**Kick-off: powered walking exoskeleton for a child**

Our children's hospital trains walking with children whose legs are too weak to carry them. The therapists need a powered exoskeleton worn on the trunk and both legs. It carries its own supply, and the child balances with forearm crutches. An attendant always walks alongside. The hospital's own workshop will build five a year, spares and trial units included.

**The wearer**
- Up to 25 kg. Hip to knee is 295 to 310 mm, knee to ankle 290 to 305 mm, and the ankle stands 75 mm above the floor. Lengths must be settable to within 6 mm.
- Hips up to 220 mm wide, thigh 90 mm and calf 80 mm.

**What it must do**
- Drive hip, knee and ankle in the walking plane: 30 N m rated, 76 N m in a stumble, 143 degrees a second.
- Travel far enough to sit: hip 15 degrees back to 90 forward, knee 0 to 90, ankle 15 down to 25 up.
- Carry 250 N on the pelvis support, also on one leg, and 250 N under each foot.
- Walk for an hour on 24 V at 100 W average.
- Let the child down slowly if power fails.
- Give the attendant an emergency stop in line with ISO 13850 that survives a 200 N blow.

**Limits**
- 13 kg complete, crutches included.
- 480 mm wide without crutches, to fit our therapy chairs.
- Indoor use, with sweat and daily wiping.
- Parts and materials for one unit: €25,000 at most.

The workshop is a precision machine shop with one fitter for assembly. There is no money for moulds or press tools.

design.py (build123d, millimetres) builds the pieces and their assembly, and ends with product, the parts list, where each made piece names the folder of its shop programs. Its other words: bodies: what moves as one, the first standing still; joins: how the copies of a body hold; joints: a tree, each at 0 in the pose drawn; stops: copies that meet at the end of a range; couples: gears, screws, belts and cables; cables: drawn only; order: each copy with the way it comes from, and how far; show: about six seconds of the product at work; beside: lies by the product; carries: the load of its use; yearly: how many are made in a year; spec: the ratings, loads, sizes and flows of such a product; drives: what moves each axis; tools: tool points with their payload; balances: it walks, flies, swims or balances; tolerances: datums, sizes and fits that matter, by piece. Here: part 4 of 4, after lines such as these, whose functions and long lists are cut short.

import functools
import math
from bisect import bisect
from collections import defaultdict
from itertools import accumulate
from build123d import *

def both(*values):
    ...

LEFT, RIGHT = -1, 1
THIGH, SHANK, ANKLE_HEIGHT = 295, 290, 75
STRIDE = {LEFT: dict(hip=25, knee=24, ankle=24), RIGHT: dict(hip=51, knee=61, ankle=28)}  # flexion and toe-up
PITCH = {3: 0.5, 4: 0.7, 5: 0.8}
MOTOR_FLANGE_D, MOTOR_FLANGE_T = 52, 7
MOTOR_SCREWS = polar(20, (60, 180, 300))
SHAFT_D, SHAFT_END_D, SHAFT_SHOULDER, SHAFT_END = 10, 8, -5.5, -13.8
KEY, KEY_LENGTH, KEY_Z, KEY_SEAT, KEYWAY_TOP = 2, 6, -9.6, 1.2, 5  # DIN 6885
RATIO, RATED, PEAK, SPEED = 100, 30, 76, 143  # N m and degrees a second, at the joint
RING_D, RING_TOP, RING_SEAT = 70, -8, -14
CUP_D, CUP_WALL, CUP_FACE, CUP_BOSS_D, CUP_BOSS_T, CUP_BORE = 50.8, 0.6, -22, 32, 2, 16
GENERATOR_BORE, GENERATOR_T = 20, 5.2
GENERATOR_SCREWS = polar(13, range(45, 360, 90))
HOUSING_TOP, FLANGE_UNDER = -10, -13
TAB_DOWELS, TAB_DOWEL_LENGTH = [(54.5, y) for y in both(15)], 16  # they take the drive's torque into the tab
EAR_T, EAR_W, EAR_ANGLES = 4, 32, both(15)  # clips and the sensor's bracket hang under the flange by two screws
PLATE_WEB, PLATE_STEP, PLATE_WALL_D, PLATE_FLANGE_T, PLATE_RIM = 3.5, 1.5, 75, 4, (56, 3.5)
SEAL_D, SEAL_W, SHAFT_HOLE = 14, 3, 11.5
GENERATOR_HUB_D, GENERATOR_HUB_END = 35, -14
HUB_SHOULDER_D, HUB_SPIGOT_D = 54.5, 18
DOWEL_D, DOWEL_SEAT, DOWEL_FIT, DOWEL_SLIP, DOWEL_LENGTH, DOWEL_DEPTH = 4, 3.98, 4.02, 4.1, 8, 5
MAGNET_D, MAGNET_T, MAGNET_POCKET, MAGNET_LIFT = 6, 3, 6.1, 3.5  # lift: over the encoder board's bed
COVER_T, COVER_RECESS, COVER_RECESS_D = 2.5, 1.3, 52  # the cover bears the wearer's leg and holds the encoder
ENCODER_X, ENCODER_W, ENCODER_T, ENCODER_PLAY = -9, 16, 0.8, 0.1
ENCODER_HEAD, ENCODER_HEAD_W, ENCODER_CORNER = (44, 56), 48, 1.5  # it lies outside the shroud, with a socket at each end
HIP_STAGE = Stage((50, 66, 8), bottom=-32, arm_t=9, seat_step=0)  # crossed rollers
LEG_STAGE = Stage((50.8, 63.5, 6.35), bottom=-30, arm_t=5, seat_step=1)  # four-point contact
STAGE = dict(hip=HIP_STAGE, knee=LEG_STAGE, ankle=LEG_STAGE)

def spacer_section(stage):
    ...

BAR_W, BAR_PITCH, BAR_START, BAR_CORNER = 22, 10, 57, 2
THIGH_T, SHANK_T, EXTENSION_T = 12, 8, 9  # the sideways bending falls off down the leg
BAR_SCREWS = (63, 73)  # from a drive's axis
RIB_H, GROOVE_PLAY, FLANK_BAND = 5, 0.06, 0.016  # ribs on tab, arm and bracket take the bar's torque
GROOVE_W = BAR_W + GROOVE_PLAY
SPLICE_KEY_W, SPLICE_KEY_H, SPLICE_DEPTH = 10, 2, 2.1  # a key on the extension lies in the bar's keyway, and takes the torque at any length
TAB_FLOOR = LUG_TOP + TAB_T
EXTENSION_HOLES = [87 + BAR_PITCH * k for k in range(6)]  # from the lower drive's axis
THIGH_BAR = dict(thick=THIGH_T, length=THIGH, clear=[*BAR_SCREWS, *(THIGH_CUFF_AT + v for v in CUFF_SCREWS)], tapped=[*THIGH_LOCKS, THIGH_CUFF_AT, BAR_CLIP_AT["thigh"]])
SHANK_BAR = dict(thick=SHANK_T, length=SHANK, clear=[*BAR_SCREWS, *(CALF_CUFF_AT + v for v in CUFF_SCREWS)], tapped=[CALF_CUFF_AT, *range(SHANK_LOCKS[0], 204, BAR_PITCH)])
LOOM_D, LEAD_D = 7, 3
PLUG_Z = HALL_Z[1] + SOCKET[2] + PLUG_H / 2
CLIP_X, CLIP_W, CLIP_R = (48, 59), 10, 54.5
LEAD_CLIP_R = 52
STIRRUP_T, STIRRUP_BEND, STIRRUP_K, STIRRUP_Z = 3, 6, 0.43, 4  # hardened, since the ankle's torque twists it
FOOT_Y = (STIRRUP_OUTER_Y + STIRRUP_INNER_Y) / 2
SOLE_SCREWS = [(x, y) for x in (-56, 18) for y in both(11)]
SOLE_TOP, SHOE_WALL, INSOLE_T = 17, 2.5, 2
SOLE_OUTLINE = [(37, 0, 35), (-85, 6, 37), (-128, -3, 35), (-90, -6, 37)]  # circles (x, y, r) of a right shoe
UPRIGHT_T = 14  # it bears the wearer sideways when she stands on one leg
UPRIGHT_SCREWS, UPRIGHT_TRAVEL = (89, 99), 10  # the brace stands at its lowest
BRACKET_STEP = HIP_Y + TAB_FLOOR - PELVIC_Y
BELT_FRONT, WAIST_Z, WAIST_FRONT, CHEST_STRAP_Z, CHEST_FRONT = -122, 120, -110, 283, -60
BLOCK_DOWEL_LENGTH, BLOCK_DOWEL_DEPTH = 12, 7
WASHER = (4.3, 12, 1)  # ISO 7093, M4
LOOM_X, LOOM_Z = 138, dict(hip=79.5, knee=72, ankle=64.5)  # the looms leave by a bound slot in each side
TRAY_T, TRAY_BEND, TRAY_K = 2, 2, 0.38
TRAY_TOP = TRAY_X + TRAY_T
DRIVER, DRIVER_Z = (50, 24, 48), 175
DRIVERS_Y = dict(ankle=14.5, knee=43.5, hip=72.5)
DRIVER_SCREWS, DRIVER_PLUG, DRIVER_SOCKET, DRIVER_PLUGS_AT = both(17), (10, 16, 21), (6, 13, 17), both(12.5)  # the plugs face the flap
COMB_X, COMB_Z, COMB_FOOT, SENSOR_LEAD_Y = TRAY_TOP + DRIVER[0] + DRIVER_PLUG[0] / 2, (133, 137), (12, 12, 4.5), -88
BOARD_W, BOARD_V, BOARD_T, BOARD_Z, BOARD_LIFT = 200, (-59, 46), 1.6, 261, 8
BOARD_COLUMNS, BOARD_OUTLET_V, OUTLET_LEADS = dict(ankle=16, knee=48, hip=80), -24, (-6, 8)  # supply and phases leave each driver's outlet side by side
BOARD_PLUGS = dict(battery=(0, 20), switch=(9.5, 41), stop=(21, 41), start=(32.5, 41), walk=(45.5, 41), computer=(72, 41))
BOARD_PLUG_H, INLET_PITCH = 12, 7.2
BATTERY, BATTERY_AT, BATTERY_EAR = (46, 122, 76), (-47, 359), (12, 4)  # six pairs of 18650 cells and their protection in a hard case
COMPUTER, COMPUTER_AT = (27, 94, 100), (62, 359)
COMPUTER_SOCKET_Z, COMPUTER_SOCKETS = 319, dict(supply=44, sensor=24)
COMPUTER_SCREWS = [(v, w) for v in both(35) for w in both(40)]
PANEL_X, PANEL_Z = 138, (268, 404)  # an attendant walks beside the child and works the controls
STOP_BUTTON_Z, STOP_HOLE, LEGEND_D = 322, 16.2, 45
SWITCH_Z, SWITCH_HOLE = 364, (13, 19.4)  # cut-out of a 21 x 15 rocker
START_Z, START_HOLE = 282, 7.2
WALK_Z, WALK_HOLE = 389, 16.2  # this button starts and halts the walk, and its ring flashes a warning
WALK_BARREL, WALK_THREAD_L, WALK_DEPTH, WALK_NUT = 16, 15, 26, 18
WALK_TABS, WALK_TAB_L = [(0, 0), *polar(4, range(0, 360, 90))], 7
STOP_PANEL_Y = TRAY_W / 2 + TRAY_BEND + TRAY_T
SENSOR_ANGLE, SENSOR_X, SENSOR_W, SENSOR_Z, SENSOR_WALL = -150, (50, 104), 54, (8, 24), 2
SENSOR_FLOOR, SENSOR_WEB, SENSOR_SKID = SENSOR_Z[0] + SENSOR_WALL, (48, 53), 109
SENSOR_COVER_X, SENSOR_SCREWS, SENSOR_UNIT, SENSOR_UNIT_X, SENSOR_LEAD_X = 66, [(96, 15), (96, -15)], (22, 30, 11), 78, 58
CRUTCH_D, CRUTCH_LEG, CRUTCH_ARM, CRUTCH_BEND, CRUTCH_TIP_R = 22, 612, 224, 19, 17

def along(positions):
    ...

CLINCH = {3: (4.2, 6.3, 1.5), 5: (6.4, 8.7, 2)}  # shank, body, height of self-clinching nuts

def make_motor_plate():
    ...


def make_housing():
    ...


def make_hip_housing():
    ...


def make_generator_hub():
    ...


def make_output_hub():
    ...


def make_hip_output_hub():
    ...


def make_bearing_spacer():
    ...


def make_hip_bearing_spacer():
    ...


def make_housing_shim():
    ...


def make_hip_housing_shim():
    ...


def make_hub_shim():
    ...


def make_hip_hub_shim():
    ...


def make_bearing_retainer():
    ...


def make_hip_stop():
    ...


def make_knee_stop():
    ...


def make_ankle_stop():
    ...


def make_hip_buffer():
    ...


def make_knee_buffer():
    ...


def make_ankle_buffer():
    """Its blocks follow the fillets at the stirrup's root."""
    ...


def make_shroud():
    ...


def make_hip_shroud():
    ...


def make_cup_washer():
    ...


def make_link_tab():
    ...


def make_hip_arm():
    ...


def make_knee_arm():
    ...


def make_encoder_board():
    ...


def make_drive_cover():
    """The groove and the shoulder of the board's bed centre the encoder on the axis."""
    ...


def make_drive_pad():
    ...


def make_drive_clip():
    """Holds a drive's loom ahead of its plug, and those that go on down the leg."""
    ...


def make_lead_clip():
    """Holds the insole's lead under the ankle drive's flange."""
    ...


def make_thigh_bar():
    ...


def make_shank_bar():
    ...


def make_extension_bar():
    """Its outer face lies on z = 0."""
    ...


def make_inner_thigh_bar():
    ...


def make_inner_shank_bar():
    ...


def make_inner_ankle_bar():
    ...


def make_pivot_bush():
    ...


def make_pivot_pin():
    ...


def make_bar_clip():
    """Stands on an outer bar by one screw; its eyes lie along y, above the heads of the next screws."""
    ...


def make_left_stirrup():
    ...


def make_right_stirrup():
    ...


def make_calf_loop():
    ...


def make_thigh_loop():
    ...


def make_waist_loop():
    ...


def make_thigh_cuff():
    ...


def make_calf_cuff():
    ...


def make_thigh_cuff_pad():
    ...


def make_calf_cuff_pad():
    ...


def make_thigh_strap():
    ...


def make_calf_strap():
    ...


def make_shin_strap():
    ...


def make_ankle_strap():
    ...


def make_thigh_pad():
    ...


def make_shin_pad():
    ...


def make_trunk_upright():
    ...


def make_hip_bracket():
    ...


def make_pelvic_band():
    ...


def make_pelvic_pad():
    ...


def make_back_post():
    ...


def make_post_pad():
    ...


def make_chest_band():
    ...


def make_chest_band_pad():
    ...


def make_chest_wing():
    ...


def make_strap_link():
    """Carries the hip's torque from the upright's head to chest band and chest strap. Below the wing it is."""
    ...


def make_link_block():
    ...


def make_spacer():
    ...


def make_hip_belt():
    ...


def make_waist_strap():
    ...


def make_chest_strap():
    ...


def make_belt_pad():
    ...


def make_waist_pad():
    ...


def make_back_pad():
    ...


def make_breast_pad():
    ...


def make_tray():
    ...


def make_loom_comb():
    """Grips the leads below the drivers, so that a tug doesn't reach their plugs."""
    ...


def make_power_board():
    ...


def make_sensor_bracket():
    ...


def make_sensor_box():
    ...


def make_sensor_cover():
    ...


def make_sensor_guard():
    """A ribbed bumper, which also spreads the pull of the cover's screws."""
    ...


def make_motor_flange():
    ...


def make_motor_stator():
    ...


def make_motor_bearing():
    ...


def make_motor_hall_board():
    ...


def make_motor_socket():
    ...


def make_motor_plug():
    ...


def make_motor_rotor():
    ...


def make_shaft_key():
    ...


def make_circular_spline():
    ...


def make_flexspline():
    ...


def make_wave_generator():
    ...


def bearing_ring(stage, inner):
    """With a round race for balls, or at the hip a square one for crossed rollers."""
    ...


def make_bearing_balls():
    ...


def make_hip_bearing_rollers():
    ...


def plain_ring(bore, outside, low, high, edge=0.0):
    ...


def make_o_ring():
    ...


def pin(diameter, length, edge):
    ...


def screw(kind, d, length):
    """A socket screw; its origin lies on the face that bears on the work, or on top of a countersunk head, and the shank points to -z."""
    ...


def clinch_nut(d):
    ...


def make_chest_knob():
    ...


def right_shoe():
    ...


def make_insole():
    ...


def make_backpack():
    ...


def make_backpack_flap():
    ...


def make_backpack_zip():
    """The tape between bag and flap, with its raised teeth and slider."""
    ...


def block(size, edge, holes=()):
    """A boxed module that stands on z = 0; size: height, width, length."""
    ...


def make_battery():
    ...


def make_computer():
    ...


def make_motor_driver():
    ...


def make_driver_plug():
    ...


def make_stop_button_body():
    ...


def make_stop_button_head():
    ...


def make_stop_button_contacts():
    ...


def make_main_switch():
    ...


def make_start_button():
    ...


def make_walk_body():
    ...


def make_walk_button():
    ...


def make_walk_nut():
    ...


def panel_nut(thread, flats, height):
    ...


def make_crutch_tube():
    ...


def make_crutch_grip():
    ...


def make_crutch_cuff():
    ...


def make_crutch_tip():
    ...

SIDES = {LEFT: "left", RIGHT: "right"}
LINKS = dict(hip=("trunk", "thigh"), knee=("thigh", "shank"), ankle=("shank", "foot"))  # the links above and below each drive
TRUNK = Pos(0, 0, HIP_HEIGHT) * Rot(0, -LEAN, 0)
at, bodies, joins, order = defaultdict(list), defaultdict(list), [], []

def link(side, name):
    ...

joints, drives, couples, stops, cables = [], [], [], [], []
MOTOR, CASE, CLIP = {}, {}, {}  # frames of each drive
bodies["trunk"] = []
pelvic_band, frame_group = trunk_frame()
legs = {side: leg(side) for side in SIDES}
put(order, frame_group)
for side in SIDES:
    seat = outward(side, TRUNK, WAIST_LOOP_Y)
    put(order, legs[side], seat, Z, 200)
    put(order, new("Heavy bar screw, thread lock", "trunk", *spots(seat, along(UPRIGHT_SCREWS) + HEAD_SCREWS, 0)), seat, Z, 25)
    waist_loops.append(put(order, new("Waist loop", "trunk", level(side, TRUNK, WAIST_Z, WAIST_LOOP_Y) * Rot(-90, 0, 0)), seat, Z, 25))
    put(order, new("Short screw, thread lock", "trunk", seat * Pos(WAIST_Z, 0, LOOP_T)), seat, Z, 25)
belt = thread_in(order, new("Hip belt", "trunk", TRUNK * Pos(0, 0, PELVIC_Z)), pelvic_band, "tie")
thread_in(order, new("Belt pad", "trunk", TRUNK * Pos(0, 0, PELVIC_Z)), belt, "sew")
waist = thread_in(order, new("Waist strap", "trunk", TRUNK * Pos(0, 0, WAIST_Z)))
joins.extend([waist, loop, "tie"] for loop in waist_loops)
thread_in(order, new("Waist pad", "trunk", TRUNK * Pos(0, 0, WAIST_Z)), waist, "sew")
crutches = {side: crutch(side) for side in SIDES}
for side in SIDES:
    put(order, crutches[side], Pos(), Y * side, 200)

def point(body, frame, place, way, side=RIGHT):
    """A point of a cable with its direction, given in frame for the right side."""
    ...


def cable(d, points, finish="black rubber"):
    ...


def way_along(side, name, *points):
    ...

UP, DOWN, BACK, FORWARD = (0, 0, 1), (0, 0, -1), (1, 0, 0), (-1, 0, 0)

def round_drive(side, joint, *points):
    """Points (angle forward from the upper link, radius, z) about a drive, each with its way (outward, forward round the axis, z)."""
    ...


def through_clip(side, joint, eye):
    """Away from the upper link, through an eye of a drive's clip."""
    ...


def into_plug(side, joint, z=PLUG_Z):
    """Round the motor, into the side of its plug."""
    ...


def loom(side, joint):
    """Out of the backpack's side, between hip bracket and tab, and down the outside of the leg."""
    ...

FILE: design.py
def encoder_socket(side, joint, way):
    """Out of the encoder board's front (1) or rear (-1) socket."""
    return [point(link(side, LINKS[joint][0]), CASE[side, joint], (sum(ENCODER_HEAD) / 2, way * ENCODER_HEAD_W / 2, STAGE[joint].cover_top - COVER_RECESS + ENCODER_T + 2), (0, way, 0), -side)]


def loom_tail(side, joint):
    """The loom's sensor cores go on from the back shell of the motor's plug to the encoder board."""
    way = -1 if joint == "knee" else 1
    points = encoder_socket(side, joint, way) + round_drive(side, joint, ((way * 51, 53, -24), (-0.2, way * 0.4, 1)))
    if joint == "ankle":
        points += round_drive(side, joint, ((20, 52, 14), (0, -1, 0.4)))
    else:
        points += through_clip(side, joint, "tail")
    cable(LEAD_D, points + into_plug(side, joint, PLUG_Z - 2.5), "grey rubber")


def insole_lead(side):
    heel, z = SOLE_OUTLINE[0][0] + SOLE_OUTLINE[0][2], SOLE_TOP + 3 - ANKLE_HEIGHT
    points = way_along(side, "foot", ((heel - 10, FOOT_Y, z), BACK), ((heel + 1, FOOT_Y, z), BACK), ((heel + 14, FOOT_Y + 40, z + 4), (-0.4, 1, 0.1)))
    points += [point(link(side, "shank"), CLIP[side, "ankle"], (LEAD_CLIP_R, v, FLANGE_UNDER - EAR_T), (0, 1, 0), -side) for v in both(-CLIP_W / 2)]
    body, place, way = encoder_socket(side, "ankle", -1)[0]
    cable(LEAD_D, points + [[body, place, [-v for v in way]]], "grey rubber")


def in_pack(d, points, finish="black rubber"):
    cable(d, way_along(RIGHT, "trunk", *points), finish)


ROUND_HIP = dict(hip=((42, 72, -8), (-0.55, 0.55, 0.65)), knee=((42, 67, -18), (-0.45, 0.8, 0.4)), ankle=((40, 61, -24), (-0.3, 0.9, 0.3)))
# The bows hold what a trailing leg, a straight or fully bent knee and the longest setting take, with some 10 to spare:
# 260 from clip to clip across the hip, 210 across the knee, and 76 from the last clip to the ankle's plug. As the shank is lengthened,
# the loom is drawn down from the knee's bow through that clip. They hang wider than looms cut for one child
HIP_BOW = {LEFT: ((-102, 14, -132), (-0.2, 0.6, -1)), RIGHT: ((-89, 20, -174), (0, -1, -0.6))}
KNEE_BOW = {LEFT: [((75, 190, -104), (-0.3, 1, -0.8)), ((38, 208, -124), (-1, -0.3, -0.2))],
            RIGHT: [((-49, 192, -81), (-0.2, 0.6, -1)), ((-24, 203, -122), (1, -0.3, -0.5))]}
ANKLE_BOW = [((21, 172, -201), (1, 0.2, -0.8)), ((33, 180, -216), (0.3, 0.6, -1))]
PLUG_X = TRAY_TOP + BOARD_LIFT + BOARD_T + BOARD_PLUG_H
PLUG_END = DRIVER_PLUGS_AT[0] + DRIVER_PLUG[2] / 2  # from a driver's middle
COMPUTER_X = TRAY_TOP + COMPUTER[0] + 4
for side in SIDES:
    for joint in LINKS:
        loom(side, joint)
        loom_tail(side, joint)
        y, (supply, phases), shell = side * DRIVERS_Y[joint], (side * BOARD_COLUMNS[joint] + u for u in OUTLET_LEADS), COMB_X + DRIVER_PLUG[0] / 2
        in_pack(6, [((COMB_X, y, DRIVER_Z + PLUG_END), UP), ((PLUG_X, supply, BOARD_Z + BOARD_OUTLET_V), FORWARD)])
        in_pack(4, [((shell, y, DRIVER_Z + DRIVER_PLUGS_AT[1]), BACK), ((shell + 14, y, DRIVER_Z + 2), UP), ((shell + 10, phases, DRIVER_Z + 32), (-0.3, 0, 1)),
                    ((PLUG_X, phases, BOARD_Z + BOARD_OUTLET_V), FORWARD)], "blue rubber")
    insole_lead(side)
inlet, switch, stop, start, walk, logic = ((u, BOARD_Z + v) for u, v in BOARD_PLUGS.values())
for v, colour in zip(both(INLET_PITCH / 2), ("red rubber", "black rubber")):
    in_pack(4.5, [((TRAY_TOP + BATTERY[0] - 5, inlet[0] + v, BATTERY_AT[1] - BATTERY[2] / 2), DOWN), ((PLUG_X, inlet[0] + v, inlet[1]), FORWARD)], colour)
for d, colour, (y, z), depth, height in ((4, "black", switch, 14, SWITCH_Z), (4, "yellow", stop, 27, STOP_BUTTON_Z), (3, "white", walk, WALK_DEPTH + WALK_TAB_L, WALK_Z)):
    in_pack(d, [((PANEL_X, STOP_PANEL_Y - depth, height), (0, -1, 0)), ((PANEL_X + 28, y + 14, (height + z) / 2 + 2), (0, -0.6, -0.8)), ((PLUG_X - 4, y, z), FORWARD)], f"{colour} rubber")
in_pack(3, [((PANEL_X, STOP_PANEL_Y - 17, START_Z), (0, -1, 0)), ((PLUG_X - 4, *start), FORWARD)], "green rubber")
in_pack(5, [((PLUG_X - 4, *logic), BACK), ((COMPUTER_X, *logic), BACK), ((COMPUTER_X + 18, logic[0] - 15, 309.5), (0, -0.85, 0.55)), ((COMPUTER_X, COMPUTER_SOCKETS["supply"], COMPUTER_SOCKET_Z), FORWARD)])
sensor_frame, sensor_z = CASE[LEFT, "hip"] * Rot(0, 0, SENSOR_ANGLE), SENSOR_FLOOR + SENSOR_UNIT[2] / 2
cable(LEAD_D, [point("trunk", sensor_frame, *p) for p in (((SENSOR_UNIT_X - SENSOR_UNIT[0] / 2, 0, sensor_z), FORWARD), ((SENSOR_LEAD_X, 9, sensor_z), (0, 1, 0)), ((SENSOR_LEAD_X, SENSOR_W / 2 + 2, sensor_z), (0, 1, 0)))]
      + way_along(RIGHT, "trunk", ((122, -174, 60), (0.5, 0.5, 1)), ((LOOM_X, -116, 88), (0, 1, 0)), ((COMB_X, SENSOR_LEAD_Y, COMB_Z[0] - 10), UP), ((COMB_X, SENSOR_LEAD_Y, COMB_Z[1]), UP), ((168, -88, 190), (0.2, 0.1, 1)),
                  ((164, -8, 312), (-0.2, 0.8, 0.5)), ((COMPUTER_X, COMPUTER_SOCKETS["sensor"], COMPUTER_SOCKET_Z), FORWARD)), "grey rubber")

if __name__ == "__main__":
    assembly = Compound(children=[
        *[place * piece for piece in [make_housing()] for place in at["Housing"]],  # Housing
        *[place * piece for piece in [make_hip_housing()] for place in at["Hip housing"]],  # Hip housing
        *[place * piece for piece in [make_motor_plate()] for place in at["Motor plate"]],  # Motor plate
        *[place * piece for piece in [make_generator_hub()] for place in at["Generator hub"]],  # Generator hub
        *[place * piece for piece in [make_output_hub()] for place in at["Output hub"]],  # Output hub
        *[place * piece for piece in [make_hip_output_hub()] for place in at["Hip output hub"]],  # Hip output hub
        *[place * piece for piece in [make_bearing_spacer()] for place in at["Bearing spacer"]],  # Bearing spacer
        *[place * piece for piece in [make_hip_bearing_spacer()] for place in at["Hip bearing spacer"]],  # Hip bearing spacer
        *[place * piece for piece in [make_housing_shim()] for place in at["Housing shim"]],  # Housing shim
        *[place * piece for piece in [make_hip_housing_shim()] for place in at["Hip housing shim"]],  # Hip housing shim
        *[place * piece for piece in [make_hub_shim()] for place in at["Hub shim"]],  # Hub shim
        *[place * piece for piece in [make_hip_hub_shim()] for place in at["Hip hub shim"]],  # Hip hub shim
        *[place * piece for piece in [make_bearing_retainer()] for place in at["Bearing retainer"]],  # Bearing retainer
        *[place * piece for piece in [make_cup_washer()] for place in at["Cup washer"]],  # Cup washer
        *[place * piece for piece in [make_link_tab()] for place in at["Link tab"]],  # Link tab
        *[place * piece for piece in [make_hip_arm()] for place in at["Hip arm"]],  # Hip arm
        *[place * piece for piece in [make_knee_arm()] for place in at["Knee arm"]],  # Knee arm
        *[place * piece for piece in [make_encoder_board()] for place in at["Encoder board"]],  # Encoder board
        *[place * piece for piece in [make_hip_stop()] for place in at["Hip stop"]],  # Hip stop
        *[place * piece for piece in [make_knee_stop()] for place in at["Knee stop"]],  # Knee stop
        *[place * piece for piece in [make_ankle_stop()] for place in at["Ankle stop"]],  # Ankle stop
        *[place * piece for piece in [make_hip_buffer()] for place in at["Hip buffer"]],  # Hip buffer
        *[place * piece for piece in [make_knee_buffer()] for place in at["Knee buffer"]],  # Knee buffer
        *[place * piece for piece in [make_ankle_buffer()] for place in at["Ankle buffer"]],  # Ankle buffer
        *[place * piece for piece in [make_shroud()] for place in at["Shroud"]],  # Shroud
        *[place * piece for piece in [make_hip_shroud()] for place in at["Hip shroud"]],  # Hip shroud
        *[place * piece for piece in [make_drive_cover()] for place in at["Drive cover"]],  # Drive cover
        *[place * piece for piece in [make_drive_pad()] for place in at["Drive pad"]],  # Drive pad
        *[place * piece for piece in [make_thigh_bar()] for place in at["Thigh bar"]],  # Thigh bar
        *[place * piece for piece in [make_shank_bar()] for place in at["Shank bar"]],  # Shank bar
        *[place * piece for piece in [make_extension_bar()] for place in at["Extension bar"]],  # Extension bar
        *[place * piece for piece in [make_inner_thigh_bar()] for place in at["Inner thigh bar"]],  # Inner thigh bar
        *[place * piece for piece in [make_inner_shank_bar()] for place in at["Inner shank bar"]],  # Inner shank bar
        *[place * piece for piece in [make_inner_ankle_bar()] for place in at["Inner ankle bar"]],  # Inner ankle bar
        *[place * piece for piece in [make_pivot_bush()] for place in at["Pivot bush"]],  # Pivot bush
        *[place * piece for piece in [make_pivot_pin()] for place in at["Pivot pin"]],  # Pivot pin
        *[place * piece for piece in [make_drive_clip()] for place in at["Drive clip"]],  # Drive clip
        *[place * piece for piece in [make_bar_clip()] for place in at["Bar clip"]],  # Bar clip
        *[place * piece for piece in [make_lead_clip()] for place in at["Lead clip"]],  # Lead clip
        *[place * piece for piece in [make_left_stirrup()] for place in at["Left stirrup"]],  # Left stirrup
        *[place * piece for piece in [make_right_stirrup()] for place in at["Right stirrup"]],  # Right stirrup
        *[place * piece for piece in [make_calf_loop()] for place in at["Calf loop"]],  # Calf loop
        *[place * piece for piece in [make_thigh_loop()] for place in at["Thigh loop"]],  # Thigh loop
        *[place * piece for piece in [make_waist_loop()] for place in at["Waist loop"]],  # Waist loop
        *[place * piece for piece in [make_thigh_cuff()] for place in at["Thigh cuff"]],  # Thigh cuff
        *[place * piece for piece in [make_calf_cuff()] for place in at["Calf cuff"]],  # Calf cuff
        *[place * piece for piece in [make_thigh_cuff_pad()] for place in at["Thigh cuff pad"]],  # Thigh cuff pad
        *[place * piece for piece in [make_calf_cuff_pad()] for place in at["Calf cuff pad"]],  # Calf cuff pad
        *[place * piece for piece in [make_thigh_strap()] for place in at["Thigh strap"]],  # Thigh strap
        *[place * piece for piece in [make_calf_strap()] for place in at["Calf strap"]],  # Calf strap
        *[place * piece for piece in [make_shin_strap()] for place in at["Shin strap"]],  # Shin strap
        *[place * piece for piece in [make_ankle_strap()] for place in at["Ankle strap"]],  # Ankle strap
        *[place * piece for piece in [make_thigh_pad()] for place in at["Thigh pad"]],  # Thigh pad
        *[place * piece for piece in [make_shin_pad()] for place in at["Shin pad"]],  # Shin pad
        *[place * piece for piece in [make_trunk_upright()] for place in at["Trunk upright"]],  # Trunk upright
        *[place * piece for piece in [make_hip_bracket()] for place in at["Hip bracket"]],  # Hip bracket
        *[place * piece for piece in [make_pelvic_band()] for place in at["Pelvic band"]],  # Pelvic band
        *[place * piece for piece in [make_pelvic_pad()] for place in at["Pelvic pad"]],  # Pelvic pad
        *[place * piece for piece in [make_back_post()] for place in at["Back post"]],  # Back post
        *[place * piece for piece in [make_post_pad()] for place in at["Post pad"]],  # Post pad
        *[place * piece for piece in [make_chest_band()] for place in at["Chest band"]],  # Chest band
        *[place * piece for piece in [make_chest_band_pad()] for place in at["Chest band pad"]],  # Chest band pad
        *[place * piece for piece in [make_chest_wing()] for place in at["Chest wing"]],  # Chest wing
        *[place * piece for piece in [make_strap_link()] for place in at["Strap link"]],  # Strap link
        *[place * piece for piece in [make_link_block()] for place in at["Link block"]],  # Link block
        *[place * piece for piece in [make_spacer()] for place in at["Spacer"]],  # Spacer
        *[place * piece for piece in [make_hip_belt()] for place in at["Hip belt"]],  # Hip belt
        *[place * piece for piece in [make_waist_strap()] for place in at["Waist strap"]],  # Waist strap
        *[place * piece for piece in [make_chest_strap()] for place in at["Chest strap"]],  # Chest strap
        *[place * piece for piece in [make_belt_pad()] for place in at["Belt pad"]],  # Belt pad
        *[place * piece for piece in [make_waist_pad()] for place in at["Waist pad"]],  # Waist pad
        *[place * piece for piece in [make_back_pad()] for place in at["Back pad"]],  # Back pad
        *[place * piece for piece in [make_breast_pad()] for place in at["Breast pad"]],  # Breast pad
        *[place * piece for piece in [make_tray()] for place in at["Tray"]],  # Tray
        *[place * piece for piece in [make_loom_comb()] for place in at["Loom comb"]],  # Loom comb
        *[place * piece for piece in [make_power_board()] for place in at["Power board"]],  # Power board
        *[place * piece for piece in [make_sensor_bracket()] for place in at["Sensor bracket"]],  # Sensor bracket
        *[place * piece for piece in [make_sensor_box()] for place in at["Sensor box"]],  # Sensor box
        *[place * piece for piece in [make_sensor_cover()] for place in at["Sensor cover"]],  # Sensor cover
        *[place * piece for piece in [make_sensor_guard()] for place in at["Sensor guard"]],  # Sensor guard
        *[place * piece for piece in [make_motor_stator()] for place in at["Motor stator"]],  # Motor stator
        *[place * piece for piece in [make_motor_flange()] for place in at["Motor flange"]],  # Motor flange
        *[place * piece for piece in [make_motor_hall_board()] for place in at["Motor Hall board"]],  # Motor Hall board
        *[place * piece for piece in [make_motor_socket()] for place in at["Motor socket"]],  # Motor socket
        *[place * piece for piece in [make_motor_bearing()] for place in at["Motor bearing"]],  # Motor bearing
        *[place * piece for piece in [make_motor_rotor()] for place in at["Motor rotor"]],  # Motor rotor
        *[place * piece for piece in [make_motor_plug()] for place in at["Motor plug"]],  # Motor plug
        *[place * piece for piece in [make_circular_spline()] for place in at["Circular spline"]],  # Circular spline
        *[place * piece for piece in [make_flexspline()] for place in at["Flexspline"]],  # Flexspline
        *[place * piece for piece in [make_wave_generator()] for place in at["Wave generator"]],  # Wave generator
        *[place * piece for piece in [bearing_ring(LEG_STAGE, inner=False)] for place in at["Bearing outer ring"]],  # Bearing outer ring
        *[place * piece for piece in [bearing_ring(LEG_STAGE, inner=True)] for place in at["Bearing inner ring"]],  # Bearing inner ring

        *[place * piece for piece in [make_bearing_balls()] for place in at["Bearing balls"]],  # Bearing balls
        *[place * piece for piece in [bearing_ring(HIP_STAGE, inner=False)] for place in at["Hip bearing outer ring"]],  # Hip bearing outer ring
        *[place * piece for piece in [bearing_ring(HIP_STAGE, inner=True)] for place in at["Hip bearing inner ring"]],  # Hip bearing inner ring
        *[place * piece for piece in [make_hip_bearing_rollers()] for place in at["Hip bearing rollers"]],  # Hip bearing rollers
        *[place * piece for piece in [plain_ring(SHAFT_D, SEAL_D, -SEAL_W, 0, 0.3)] for place in at["Shaft seal"]],  # Shaft seal
        *[place * piece for piece in [make_o_ring()] for place in at["O-ring"]],  # O-ring
        *[place * piece for piece in [make_shaft_key()] for place in at["Shaft key"]],  # Shaft key
        *[place * piece for piece in [plain_ring(*WASHER[:2], 0, WASHER[2])] for place in at["Large washer"]],  # Large washer
        *[place * piece for piece in [pin(DOWEL_D, LEG_STAGE.dowel_length, 0.4)] for place in at["Stop dowel"]],  # Stop dowel
        *[place * piece for piece in [pin(DOWEL_D, HIP_STAGE.dowel_length, 0.4)] for place in at["Hip stop dowel"]],  # Hip stop dowel
        *[place * piece for piece in [pin(DOWEL_D, BLOCK_DOWEL_LENGTH, 0.4)] for place in at["Block dowel"]],  # Block dowel
        *[place * piece for piece in [pin(DOWEL_D, TAB_DOWEL_LENGTH, 0.4)] for place in at["Tab dowel"]],  # Tab dowel
        *[place * piece for piece in [pin(DOWEL_D, DOWEL_LENGTH, 0.4)] for place in at["Output dowel"]],  # Output dowel
        *[place * piece for piece in [pin(MAGNET_D, MAGNET_T, 0.2)] for place in at["Encoder magnet"]],  # Encoder magnet
        *[place * piece for piece in [mirror(right_shoe(), Plane.XZ)] for place in at["Left shoe"]],  # Left shoe
        *[place * piece for piece in [right_shoe()] for place in at["Right shoe"]],  # Right shoe
        *[place * piece for piece in [make_insole()] for place in at["Pressure insole"]],  # Pressure insole
        *[place * piece for piece in [make_backpack()] for place in at["Backpack"]],  # Backpack
        *[place * piece for piece in [make_backpack_zip()] for place in at["Backpack zip"]],  # Backpack zip
        *[place * piece for piece in [make_backpack_flap()] for place in at["Backpack flap"]],  # Backpack flap
        *[place * piece for piece in [make_motor_driver()] for place in at["Motor driver"]],  # Motor driver
        *[place * piece for piece in [make_driver_plug()] for place in at["Driver plug"]],  # Driver plug
        *[place * piece for piece in [make_computer()] for place in at["Computer"]],  # Computer
        *[place * piece for piece in [make_battery()] for place in at["Battery"]],  # Battery
        *[place * piece for piece in [block(SENSOR_UNIT[::-1], 2, [(0, y) for y in both(10)])] for place in at["Inertial unit"]],  # Inertial unit
        *[place * piece for piece in [make_stop_button_body()] for place in at["Stop button body"]],  # Stop button body
        *[place * piece for piece in [make_stop_button_head()] for place in at["Stop button head"]],  # Stop button head
        *[place * piece for piece in [plain_ring(16, 20, -4, 0)] for place in at["Stop button nut"]],  # Stop button nut
        *[place * piece for piece in [make_stop_button_contacts()] for place in at["Stop button contacts"]],  # Stop button contacts
        *[place * piece for piece in [plain_ring(STOP_HOLE, LEGEND_D, 0, 1)] for place in at["Stop legend"]],  # Stop legend
        *[place * piece for piece in [make_chest_knob()] for place in at["Chest knob"]],  # Chest knob
        *[place * piece for piece in [make_crutch_tube()] for place in at["Crutch tube"]],  # Crutch tube
        *[place * piece for piece in [make_crutch_grip()] for place in at["Crutch grip"]],  # Crutch grip
        *[place * piece for piece in [make_crutch_cuff()] for place in at["Crutch cuff"]],  # Crutch cuff
        *[place * piece for piece in [make_crutch_tip()] for place in at["Crutch tip"]],  # Crutch tip
        *[place * piece for piece in [plain_ring(CRUTCH_D, CRUTCH_D + 6, 0, 16, 1)] for place in at["Crutch collar"]],  # Crutch collar
        *[place * piece for piece in [clinch_nut(5)] for place in at["Clinch nut M5"]],  # Clinch nut M5
        *[place * piece for piece in [clinch_nut(3)] for place in at["Clinch nut M3"]],  # Clinch nut M3
        *[place * piece for piece in [plain_ring(3, CLINCH[3][0], 0, TRAY_T + BOARD_LIFT)] for place in at["Board standoff"]],  # Board standoff
        *[place * piece for piece in [make_main_switch()] for place in at["Main switch"]],  # Main switch
        *[place * piece for piece in [make_start_button()] for place in at["Start button"]],  # Start button
        *[place * piece for piece in [panel_nut(7, 10, 2)] for place in at["Start button nut"]],  # Start button nut
        *[place * piece for piece in [make_walk_body()] for place in at["Walk button body"]],  # Walk button body
        *[place * piece for piece in [make_walk_button()] for place in at["Walk button"]],  # Walk button
        *[place * piece for piece in [make_walk_nut()] for place in at["Walk button nut"]],  # Walk button nut
        *[place * piece for piece in [screw("ISO10642", 3, 6)] for place in at["Generator screw, thread lock"]],  # Generator screw, thread lock
        *[place * piece for piece in [screw("ISO10642", 3, 8)] for place in at["Retainer screw, thread lock"]],  # Retainer screw, thread lock
        *[place * piece for piece in [screw("ISO10642", 4, 12)] for place in at["Arm screw, thread lock"]],  # Arm screw, thread lock
        *[place * piece for piece in [screw("ISO10642", 4, 16)] for place in at["Hip arm screw, thread lock"]],  # Hip arm screw, thread lock
        *[place * piece for piece in [screw("ISO4762", 3, 12)] for place in at["Ring screw, thread lock"]],  # Ring screw, thread lock
        *[place * piece for piece in [screw("ISO10642", 3, 16)] for place in at["Cover screw, thread lock"]],  # Cover screw, thread lock
        *[place * piece for piece in [screw("ISO10642", 3, 20)] for place in at["Hip cover screw, thread lock"]],  # Hip cover screw, thread lock
        *[place * piece for piece in [screw("ISO4762", 3, 8)] for place in at["Plate screw, thread lock"]],  # Plate screw, thread lock
        *[place * piece for piece in [screw("ISO4762", 3, 12)] for place in at["Ear screw, thread lock"]],  # Ear screw, thread lock
        *[place * piece for piece in [screw("ISO4762", 4, 12)] for place in at["Cup screw, thread lock"]],  # Cup screw, thread lock
        *[place * piece for piece in [screw("ISO4762", 4, 16)] for place in at["Tab screw, thread lock"]],  # Tab screw, thread lock
        *[place * piece for piece in [screw("ISO7380", 3, 8)] for place in at["Module screw, thread lock"]],  # Module screw, thread lock
        *[place * piece for piece in [screw("ISO7380", 3, 8)] for place in at["Battery screw, nylon patch"]],  # Battery screw, nylon patch
        *[place * piece for piece in [screw("ISO7380", 4, 8)] for place in at["Motor screw, thread lock"]],  # Motor screw, thread lock
        *[place * piece for piece in [screw("ISO7380", 4, 8)] for place in at["Shaft screw, thread lock"]],  # Shaft screw, thread lock
        *[place * piece for piece in [screw("ISO7380", 4, 8)] for place in at["Lap screw, thread lock"]],  # Lap screw, thread lock
        *[place * piece for piece in [screw("ISO10642", 5, 10)] for place in at["Post screw, thread lock"]],  # Post screw, thread lock
        *[place * piece for piece in [screw("ISO10642", 5, 16)] for place in at["Tray screw, thread lock"]],  # Tray screw, thread lock
        *[place * piece for piece in [screw("ISO7380", 4, 10)] for place in at["Stirrup screw, thread lock"]],  # Stirrup screw, thread lock
        *[place * piece for piece in [screw("ISO7380", 4, 10)] for place in at["Sole screw, thread lock"]],  # Sole screw, thread lock
        *[place * piece for piece in [screw("ISO10642", 4, 12)] for place in at["Bracket screw, thread lock"]],  # Bracket screw, thread lock
        *[place * piece for piece in [screw("ISO10642", 4, 8)] for place in at["Link screw, thread lock"]],  # Link screw, thread lock
        *[place * piece for piece in [screw("ISO7380", 4, 6)] for place in at["Strap screw, thread lock"]],  # Strap screw, thread lock
        *[place * piece for piece in [screw("ISO7380", 5, 10)] for place in at["Short screw, thread lock"]],  # Short screw, thread lock
        *[place * piece for piece in [screw("ISO7380", 5, 12)] for place in at["Calf cuff screw, thread lock"]],  # Calf cuff screw, thread lock
        *[place * piece for piece in [screw("ISO10642", 4, 8)] for place in at["Inner bar screw, thread lock"]],  # Inner bar screw, thread lock
        *[place * piece for piece in [screw("ISO7380", 5, 10)] for place in at["Pivot screw, thread lock"]],  # Pivot screw, thread lock
        *[place * piece for piece in [screw("ISO7380", 5, 14)] for place in at["Bar screw, thread lock"]],  # Bar screw, thread lock
        *[place * piece for piece in [screw("ISO7380", 5, 16)] for place in at["Long screw, thread lock"]],  # Long screw, thread lock
        *[place * piece for piece in [screw("ISO7380", 5, 20)] for place in at["Heavy bar screw, thread lock"]],  # Heavy bar screw, thread lock
        *[place * piece for piece in [screw("ISO7380", 5, 25)] for place in at["Thigh cuff screw, thread lock"]],  # Thigh cuff screw, thread lock
        *[place * piece for piece in [screw("ISO7380", 5, 22)] for place in at["Clip screw, thread lock"]],  # Clip screw, thread lock
        *[place * piece for piece in [screw("TAPPING", 2.9, 13)] for place in at["Sensor cover screw"]],  # Sensor cover screw
    ])


def made(folder, material, finish):
    return {"folder": folder, "material": material, "finish": finish}


def unit(name, material, finish, grams, *threads):
    return {"bought": name, "material": material, "finish": finish, "grams": grams, **({"threads": [t for group in threads for t in group]} if threads else {})}


def tapped(d, places, z0, z1, male=False, pitch=None):
    return [{"male": male, "d": d, "pitch": pitch or PITCH[d], "from": [x, y, z0], "to": [x, y, z1]} for x, y in places]


def flanks(width, seat, z, *more):
    """Holds the sides of a bar, or of the groove that takes it. more: (x, width, z) of a key or keyway."""
    x = BAR_SCREWS[1] - BAR_PITCH / 2
    return {"datums": [[x, BAR_W / 3, seat]], "features": [{"at": [u, y, w], "place": FLANK_BAND} for u, across, w in ((x, width, z), *more) for y in both(across / 2)]}


def housing_fits(stage):
    return {"general": "ISO 2768-fH", "datums": [[0, RING_D / 2 - 1, RING_SEAT], [0, RING_D / 2, RING_SEAT + 1]],
            "features": [{"at": [0, RING_D / 2, RING_SEAT + 1], "size": "H7"}, {"at": [0, stage.outside / 2, stage.bearing_top - 3], "size": "H7", "position": 0.02, "ra": 0.8}]}


def hub_fits(stage):
    seat = [0, stage.bore / 2, stage.bearing_top - 3]
    return {"general": "ISO 2768-fH", "datums": [[0, 15, stage.hub_face], seat],
            "features": [{"at": seat, "size": "js6", "ra": 0.8}, {"at": [0, HUB_SHOULDER_D / 2 - 1, stage.bearing_top], "place": 0.015},
                         {"at": [0, CUP_BORE / 2, CUP_FACE + 1], "size": "h6", "position": 0.02}]}


def spacer_fits(stage):
    (_, high), (_, low) = spacer_section(stage)[1:3]
    return {"datums": [[0, HUB_SHOULDER_D / 2 - 1, low]], "features": [{"at": [0, HUB_SHOULDER_D / 2 - 1, high], "place": 0.03}]}


def walking(hip, knee, ankle, side):
    return {f"{SIDES[side]} {joint}": angle - STRIDE[side][joint] for joint, angle in zip(LINKS, (hip, knee, ankle))}


FLAT_MOTOR = "flat brushless motor 90 mm, 90 W, 24 V, 0.44 N m, outer rotor, with Hall sensors"
GEAR_SET = "strain wave reducer, short cup component set 20, 100 to 1, 34 N m"
OUTPUT_BEARING = "thin section bearing 50.8 x 63.5 x 6.35, four-point, sealed, 4 kN"
HIP_BEARING = "crossed roller bearing 50 x 66 x 8, sealed, 7.2 kN static, 205 N m"
STOP_BUTTON = "emergency stop switch with red mushroom head, latching, two NC contacts 24 V 3 A, solder tabs, M16 bush"
START_BUTTON = "push button switch, momentary, one NO contact 24 V 1 A, solder tags, M7 bush"
LIT_BUTTON = "panel push button 16 mm, momentary, flush, 3 A, lit 12 V"
CRUTCH = "child's forearm crutch, 22 mm tube"
# One stride of a leg as hip, knee and ankle angles: five places in stance, three in swing. The other leg is half a stride on.
GAIT = [(25, 24, 24), (19, 36, 25), (35, 70, 18), (51, 61, 28), (58, 38, 10), (53, 18, 0), (47, 32, 10), (39, 34, 20)]

product = {
    "name": "Powered walking exoskeleton for a child",
    "yearly": 5,
    "pieces": {
        "Housing": made("housing", "aluminium 7075-T6", "aluminium"),
        "Hip housing": made("hip_housing", "aluminium 7075-T6", "aluminium"),
        "Motor plate": made("motor_plate", "aluminium 7075-T6", "aluminium"),
        "Generator hub": made("generator_hub", "aluminium 7075-T6", "aluminium"),
        "Output hub": made("output_hub", "aluminium 7075-T6", "aluminium"),
        "Hip output hub": made("hip_output_hub", "aluminium 7075-T6", "aluminium"),
        "Bearing spacer": made("bearing_spacer", "aluminium 7075-T6", "aluminium"),
        "Hip bearing spacer": made("hip_bearing_spacer", "aluminium 7075-T6", "aluminium"),
        "Housing shim": made("housing_shim", "stainless steel 304", "stainless steel"),
        "Hip housing shim": made("hip_housing_shim", "stainless steel 304", "stainless steel"),
        "Hub shim": made("hub_shim", "stainless steel 304", "stainless steel"),
        "Hip hub shim": made("hip_hub_shim", "stainless steel 304", "stainless steel"),
        "Bearing retainer": made("bearing_retainer", "aluminium 7075-T6", "aluminium"),
        "Cup washer": made("cup_washer", "stainless steel 304", "stainless steel"),
        "Link tab": made("link_tab", "aluminium 7075-T6", "aluminium"),
        "Hip arm": made("hip_arm", "aluminium 7075-T6", "black"),
        "Knee arm": made("knee_arm", "aluminium 7075-T6", "black"),
        "Encoder board": made("encoder_board", "FR4", "green"),
        "Hip stop": made("hip_stop", "aluminium 7075-T6", "aluminium"),
        "Knee stop": made("knee_stop", "aluminium 7075-T6", "aluminium"),
        "Ankle stop": made("ankle_stop", "aluminium 7075-T6", "aluminium"),
        "Hip buffer": made("hip_buffer", "PA12", "white plastic"),
        "Knee buffer": made("knee_buffer", "PA12", "white plastic"),
        "Ankle buffer": made("ankle_buffer", "PA12", "white plastic"),
        "Shroud": made("shroud", "PA12", "dark grey plastic"),
        "Hip shroud": made("hip_shroud", "PA12", "dark grey plastic"),
        "Drive cover": made("drive_cover", "aluminium 7075-T6", "aluminium"),
        "Drive pad": made("drive_pad", "foam", "black"),
        "Thigh bar": made("thigh_bar", "aluminium 7075-T6", "black"),
        "Shank bar": made("shank_bar", "aluminium 7075-T6", "black"),
        "Extension bar": made("extension_bar", "aluminium 7075-T6", "black"),
        "Inner thigh bar": made("inner_thigh_bar", "aluminium 7075-T6", "black"),
        "Inner shank bar": made("inner_shank_bar", "aluminium 7075-T6", "black"),
        "Inner ankle bar": made("inner_ankle_bar", "aluminium 7075-T6", "black"),
        "Pivot bush": made("pivot_bush", "phosphor bronze", "bronze"),
        "Pivot pin": made("pivot_pin", "stainless steel 303", "stainless steel"),
        "Drive clip": made("drive_clip", "PA12", "black plastic"),
        "Bar clip": made("bar_clip", "PA12", "black plastic"),
        "Lead clip": made("lead_clip", "PA12", "black plastic"),
        "Left stirrup": made("left_stirrup", "stainless steel 420", "stainless steel"),
        "Right stirrup": made("right_stirrup", "stainless steel 420", "stainless steel"),
        "Calf loop": made("calf_loop", "stainless steel 304", "stainless steel"),
        "Thigh loop": made("thigh_loop", "stainless steel 304", "stainless steel"),
        "Waist loop": made("waist_loop", "stainless steel 304", "stainless steel"),
        "Thigh cuff": made("thigh_cuff", "aluminium 7075-T6", "black paint"),
        "Calf cuff": made("calf_cuff", "aluminium 6061-T6", "black paint"),
        "Thigh cuff pad": made("thigh_cuff_pad", "foam", "black"),
        "Calf cuff pad": made("calf_cuff_pad", "foam", "black"),
        "Thigh strap": made("thigh_strap", "fabric", "#b9a88e fabric"),
        "Calf strap": made("calf_strap", "fabric", "#c4b09c fabric"),
        "Shin strap": made("shin_strap", "fabric", "#c4b09c fabric"),
        "Ankle strap": made("ankle_strap", "fabric", "#c4b09c fabric"),
        "Thigh pad": made("thigh_pad", "leather", "#c08a55 leather"),
        "Shin pad": made("shin_pad", "leather", "#b57d4c leather"),
        "Trunk upright": made("trunk_upright", "aluminium 7075-T6", "aluminium"),
        "Hip bracket": made("hip_bracket", "aluminium 7075-T6", "aluminium"),
        "Pelvic band": made("pelvic_band", "aluminium 6061-T6", "black paint"),
        "Pelvic pad": made("pelvic_pad", "foam", "black"),
        "Back post": made("back_post", "aluminium 6061-T6", "aluminium"),
        "Post pad": made("post_pad", "foam", "black"),
        "Chest band": made("chest_band", "aluminium 6061-T6", "black paint"),
        "Chest band pad": made("chest_band_pad", "foam", "black"),
        "Chest wing": made("chest_wing", "aluminium 5052-H32", "black paint"),
        "Strap link": made("strap_link", "aluminium 7075-T6", "aluminium"),
        "Link block": made("link_block", "aluminium 6061-T6", "aluminium"),
        "Spacer": made("spacer", "aluminium 6061-T6", "aluminium"),
        "Hip belt": made("hip_belt", "fabric", "#a08f70 fabric"),
        "Waist strap": made("waist_strap", "fabric", "#e4e6e4 fabric"),
        "Chest strap": made("chest_strap", "fabric", "#a9a094 fabric"),
        "Belt pad": made("belt_pad", "leather", "#c08a55 leather"),
        "Waist pad": made("waist_pad", "felt", "#3c6094 fabric"),
        "Back pad": made("back_pad", "felt", "#3c6094 fabric"),
        "Breast pad": made("breast_pad", "leather", "#c08a55 leather"),
        "Tray": made("tray", "aluminium 5052-H32", "aluminium"),
        "Loom comb": made("loom_comb", "PA12", "black plastic"),
        "Power board": made("power_board", "FR4", "green"),
        "Sensor bracket": made("sensor_bracket", "aluminium 7075-T6", "black"),
        "Sensor box": made("sensor_box", "PA12", "#d8b410 plastic"),
        "Sensor cover": made("sensor_cover", "PA12", "black plastic"),
        "Sensor guard": made("sensor_guard", "PA12", "#f0cc10 plastic"),
        "Motor stator": unit(FLAT_MOTOR, "copper", "copper", 240),
        "Motor flange": unit(FLAT_MOTOR, "aluminium", "aluminium", 48, tapped(4, MOTOR_SCREWS, 0, MOTOR_FLANGE_T)),
        "Motor Hall board": unit(FLAT_MOTOR, "FR4", "#2f8060 plastic", 16),
        "Motor socket": unit(FLAT_MOTOR, "PA6", "#ece6d2 plastic", 4),
        "Motor bearing": unit(FLAT_MOTOR, "bearing steel", "steel", 10),
        "Motor rotor": unit(FLAT_MOTOR, "steel", "stainless steel", 272, tapped(4, [(0, 0)], SHAFT_END, SHAFT_END + 10)),
        "Motor plug": unit("keyed loom plug, 8 poles, 4.2 mm pitch, 13 A, with back shell", "PA6", "#e2cfa8 plastic", 5),
        "Circular spline": unit(GEAR_SET, "cast iron", "grey steel", 66),
        "Flexspline": unit(GEAR_SET, "alloy steel", "bright steel", 22),
        "Wave generator": unit(GEAR_SET, "bearing steel", "bright steel", 48, tapped(3, GENERATOR_SCREWS, RING_TOP, RING_TOP - GENERATOR_T)),
        "Bearing outer ring": unit(OUTPUT_BEARING, "bearing steel", "ground steel", 18),
        "Bearing inner ring": unit(OUTPUT_BEARING, "bearing steel", "ground steel", 16),
        "Bearing balls": unit(OUTPUT_BEARING, "steel", "brass", 5),
        "Hip bearing outer ring": unit(HIP_BEARING, "bearing steel", "ground steel", 36),
        "Hip bearing inner ring": unit(HIP_BEARING, "bearing steel", "ground steel", 30),
        "Hip bearing rollers": unit(HIP_BEARING, "bearing steel", "bright steel", 14),
        "Shaft seal": unit("rotary shaft seal 10 x 14 x 3, NBR", "rubber NBR", "black rubber", 0.5),
        "O-ring": {"bought": "ORING 70x1.5"},
        "Shaft key": unit("parallel key DIN6885 A 2 x 2 x 6, steel C45", "steel", "steel", 0.2),
        "Large washer": unit("large washer ISO7093 M4, 12 x 1", "steel", "zinc steel", 0.8),
        "Stop dowel": unit("hardened dowel pin 4 m6 x 16, steel, ISO 8734", "hardened steel", "ground steel", 1.6),
        "Hip stop dowel": unit("hardened dowel pin 4 m6 x 20, steel, ISO 8734", "hardened steel", "ground steel", 2),
        "Block dowel": {"bought": "ISO2338 4x12"},
        "Tab dowel": {"bought": "ISO2338 4x16"},
        "Output dowel": {"bought": "ISO2338 4x8"},
        "Encoder magnet": unit("encoder magnet 6 x 3, NdFeB, diametrically magnetised", "steel", "nickel", 0.6),
        "Left shoe": unit("orthopaedic shoe, left, with sole nuts", "leather", "#19191b paint", 250, tapped(4, SOLE_SCREWS, STIRRUP_Z + STIRRUP_T, SOLE_TOP - 1)),
        "Right shoe": unit("orthopaedic shoe, right, with sole nuts", "leather", "#19191b paint", 250, tapped(4, SOLE_SCREWS, STIRRUP_Z + STIRRUP_T, SOLE_TOP - 1)),
        "Pressure insole": unit("pressure sensing insole", "foam", "dark grey", 18),
        "Backpack": unit("backpack: back panel with shoulder straps and belt", "fabric", "black fabric", 280),
        "Backpack zip": unit("backpack: zip", "fabric", "#3a3a3e fabric", 20),
        "Backpack flap": unit("backpack: zipped flap", "fabric", "black fabric", 100),
        "Motor driver": unit("digital servo driver 24 V, 10 A, 20 A peak, CANopen, with front sockets, logic supply, enable, Hall, SSI absolute encoder (RS-422) and two analogue inputs", "aluminium", "dark grey paint", 85, tapped(3, along(DRIVER_SCREWS), 0, 7)),
        "Driver plug": unit("keyed hybrid driver plug, three 20 A and twelve signal contacts", "PA6", "#ece6d2 plastic", 8),
        "Computer": unit("real-time computer 12 V 8 W, with CAN, watchdog, and digital and analogue lines", "aluminium", "light grey paint", 260, tapped(3, [(w, v) for v, w in COMPUTER_SCREWS], 0, 7)),
        "Battery": unit("lithium-ion battery 24 V 6 Ah, 50 A, in a sealed hard case, with protection, thermistor and charging socket", "ABS", "#2a58a8 plastic", 740),
        "Inertial unit": unit("inertial measurement unit 5 V", "aluminium", "orange paint", 16, tapped(3, [(0, y) for y in both(10)], 0, 7)),
        "Stop button body": unit(STOP_BUTTON, "PA6", "black plastic", 5, tapped(16, [(0, 0)], -9.5, -0.5, True, 1)),
        "Stop button head": unit(STOP_BUTTON, "PA6", "red plastic", 6),
        "Stop button nut": unit(STOP_BUTTON, "PA6", "grey plastic", 1.5, tapped(16, [(0, 0)], -4, 0, False, 1)),
        "Stop button contacts": unit(STOP_BUTTON, "PA6", "grey plastic", 5),
        "Stop legend": unit("yellow legend disc 45 mm for a 16 mm stop button", "ABS", "yellow plastic", 1.5),
        "Chest knob": unit("knurled thumb screw M5 x 12, with collar, head 20 x 11.5", "steel", "blackened steel", 14, tapped(5, [(0, 0)], 0, -12, True)),
        "Crutch tube": unit(CRUTCH, "aluminium", "#dc5ca0 paint", 200),
        "Crutch grip": unit(CRUTCH, "PP", "black plastic", 85),
        "Crutch cuff": unit(CRUTCH, "PP", "#2c2c2e plastic", 45),
        "Crutch tip": unit(CRUTCH, "rubber", "#787878 rubber", 25),
        "Crutch collar": unit(CRUTCH, "PP", "black plastic", 3),
        "Clinch nut M5": {"bought": "CLINCH M5"},
        "Clinch nut M3": {"bought": "CLINCH M3"},
        "Board standoff": {"bought": "STANDOFF M3x10"},
        "Main switch": {"bought": "SWITCH rocker"},
        "Start button": unit(START_BUTTON, "PA6", "green plastic", 3, tapped(7, [(0, 0)], -0.5, 4.5, True, 0.75)),
        "Start button nut": unit(START_BUTTON, "brass", "nickel", 0.8, tapped(7, [(0, 0)], 0, 2, False, 0.75)),
        "Walk button body": unit(LIT_BUTTON, "stainless steel 304", "stainless steel", 13.7, tapped(WALK_BARREL, [(0, 0)], 0, -WALK_THREAD_L, True, 1)),
        "Walk button": unit(LIT_BUTTON, "stainless steel 304", "stainless steel", 2.3),
        "Walk button nut": unit(LIT_BUTTON, "nickel brass", "nickel", 2.4, tapped(WALK_BARREL, [(0, 0)], -TRAY_T, -TRAY_T - 3, False, 1)),
        "Generator screw, thread lock": {"bought": "ISO10642 M3x6"},
        "Retainer screw, thread lock": {"bought": "ISO10642 M3x8"},
        "Arm screw, thread lock": {"bought": "ISO10642 M4x12"},
        "Hip arm screw, thread lock": {"bought": "ISO10642 M4x16"},
        "Ring screw, thread lock": {"bought": "ISO4762 M3x12"},
        "Cover screw, thread lock": {"bought": "ISO10642 M3x16"},
        "Hip cover screw, thread lock": {"bought": "ISO10642 M3x20"},
        "Plate screw, thread lock": {"bought": "ISO4762 M3x8"},
        "Ear screw, thread lock": {"bought": "ISO4762 M3x12"},
        "Cup screw, thread lock": {"bought": "ISO4762 M4x12"},
        "Tab screw, thread lock": {"bought": "ISO4762 M4x16"},
        "Module screw, thread lock": {"bought": "ISO7380 M3x8"},
        "Battery screw, nylon patch": {"bought": "ISO7380 M3x8"},
        "Motor screw, thread lock": {"bought": "ISO7380 M4x8"},
        "Shaft screw, thread lock": {"bought": "ISO7380 M4x8"},
        "Lap screw, thread lock": {"bought": "ISO7380 M4x8"},
        "Post screw, thread lock": {"bought": "ISO10642 M5x10"},
        "Tray screw, thread lock": {"bought": "ISO10642 M5x16"},
        "Stirrup screw, thread lock": {"bought": "ISO7380 M4x10"},
        "Sole screw, thread lock": {"bought": "ISO7380 M4x10"},
        "Bracket screw, thread lock": {"bought": "ISO10642 M4x12"},
        "Link screw, thread lock": {"bought": "ISO10642 M4x8"},
        "Strap screw, thread lock": {"bought": "ISO7380 M4x6"},
        "Short screw, thread lock": {"bought": "ISO7380 M5x10"},
        "Calf cuff screw, thread lock": {"bought": "ISO7380 M5x12"},
        "Inner bar screw, thread lock": {"bought": "ISO10642 M4x8"},
        "Pivot screw, thread lock": {"bought": "ISO7380 M5x10"},
        "Bar screw, thread lock": {"bought": "ISO7380 M5x14"},
        "Long screw, thread lock": {"bought": "ISO7380 M5x16"},
        "Heavy bar screw, thread lock": {"bought": "ISO7380 M5x20"},
        "Thigh cuff screw, thread lock": {"bought": "ISO7380 M5x25"},
        "Clip screw, thread lock": {"bought": "ISO7380 M5x22"},
        "Sensor cover screw": {"bought": "TAPPING 2.9x13"},
    },
    "bodies": bodies,
    "joins": joins,
    "joints": joints,
    "stops": stops,
    "couples": couples,
    "drives": drives,
    # The wearer is the payload: straps and bands hold her upright, and her weight goes down through the shoes
    "tools": [{"on": pelvic_band, "at": list((TRUNK * Pos(0, 0, WAIST_Z)).position), "payload_kg": 25}],
    "carries": [{"on": ["Left stirrup-1", "Right stirrup-1"], "newtons": 250}, {"on": [pelvic_band], "newtons": 250}],
    "balances": True,  # the wearer keeps its balance with the crutches
    "beside": crutches[LEFT] + crutches[RIGHT],
    "cables": cables,
    "tolerances": {
        "Trunk upright": flanks(BAR_W, 0, UPRIGHT_T / 2),
        **{name: flanks(BAR_W, 0, bar["thick"] / 2, (bar["length"] - EXTENSION_HOLES[2], SPLICE_KEY_W + GROOVE_PLAY, bar["thick"] - 1)) for name, bar in (("Thigh bar", THIGH_BAR), ("Shank bar", SHANK_BAR))},
        "Extension bar": flanks(BAR_W, 0, EXTENSION_T / 2, (EXTENSION_HOLES[2], SPLICE_KEY_W, EXTENSION_T + 1)),
        **{name: flanks(GROOVE_W, stage.bar_seat, stage.bar_seat + RIB_H / 2) for name, stage in (("Hip arm", HIP_STAGE), ("Knee arm", LEG_STAGE))},
        "Link tab": flanks(GROOVE_W, TAB_FLOOR, TAB_FLOOR + RIB_H / 2),
        "Hip bracket": {"datums": [[UPRIGHT_SCREWS[1], BRACKET_STEP, BAR_W / 3]],
                        "features": [{"at": [UPRIGHT_SCREWS[1], BRACKET_STEP + RIB_H / 2, z], "place": FLANK_BAND} for z in both(GROOVE_W / 2)]},
        "Housing": housing_fits(LEG_STAGE), "Hip housing": housing_fits(HIP_STAGE),
        "Motor plate": {"general": "ISO 2768-fH", "datums": [[0, RING_D / 2 + 4, HOUSING_TOP], [0, RING_D / 2, RING_TOP]],
                        "features": [{"at": [0, RING_D / 2, RING_TOP], "size": "H6"}, {"at": [0, MOTOR_FLANGE_D / 2, PLATE_RIM[1] / 2], "size": "H6", "position": 0.02}]},
        "Generator hub": {"general": "ISO 2768-fH", "datums": [[0, GENERATOR_HUB_D / 2 - 1, RING_TOP], [0, SHAFT_END_D / 2, KEY_Z]],
                          "features": [{"at": [0, SHAFT_END_D / 2, KEY_Z], "size": "H7"}, {"at": [0, GENERATOR_BORE / 2, KEY_Z], "size": "h6", "position": 0.02}]},
        "Output hub": hub_fits(LEG_STAGE), "Hip output hub": hub_fits(HIP_STAGE),
        "Bearing spacer": spacer_fits(LEG_STAGE), "Hip bearing spacer": spacer_fits(HIP_STAGE)},
    "order": order,
    "show": [{"move": {**walking(*GAIT[k % 8], LEFT), **walking(*GAIT[(k + 4) % 8], RIGHT)}, "seconds": 0.4, "steady": True} for k in range(1, 17)],
    "spec": {"grams": 13000, "volts": 24, "watts": 100, "run_hours": 1,
             "loads": [*({"joint": f"left {joint}", "newton_metres": RATED} for joint in LINKS), {"on": "Stop button head-1", "newtons": 200, "way": [0, -1, 0]}]},
}
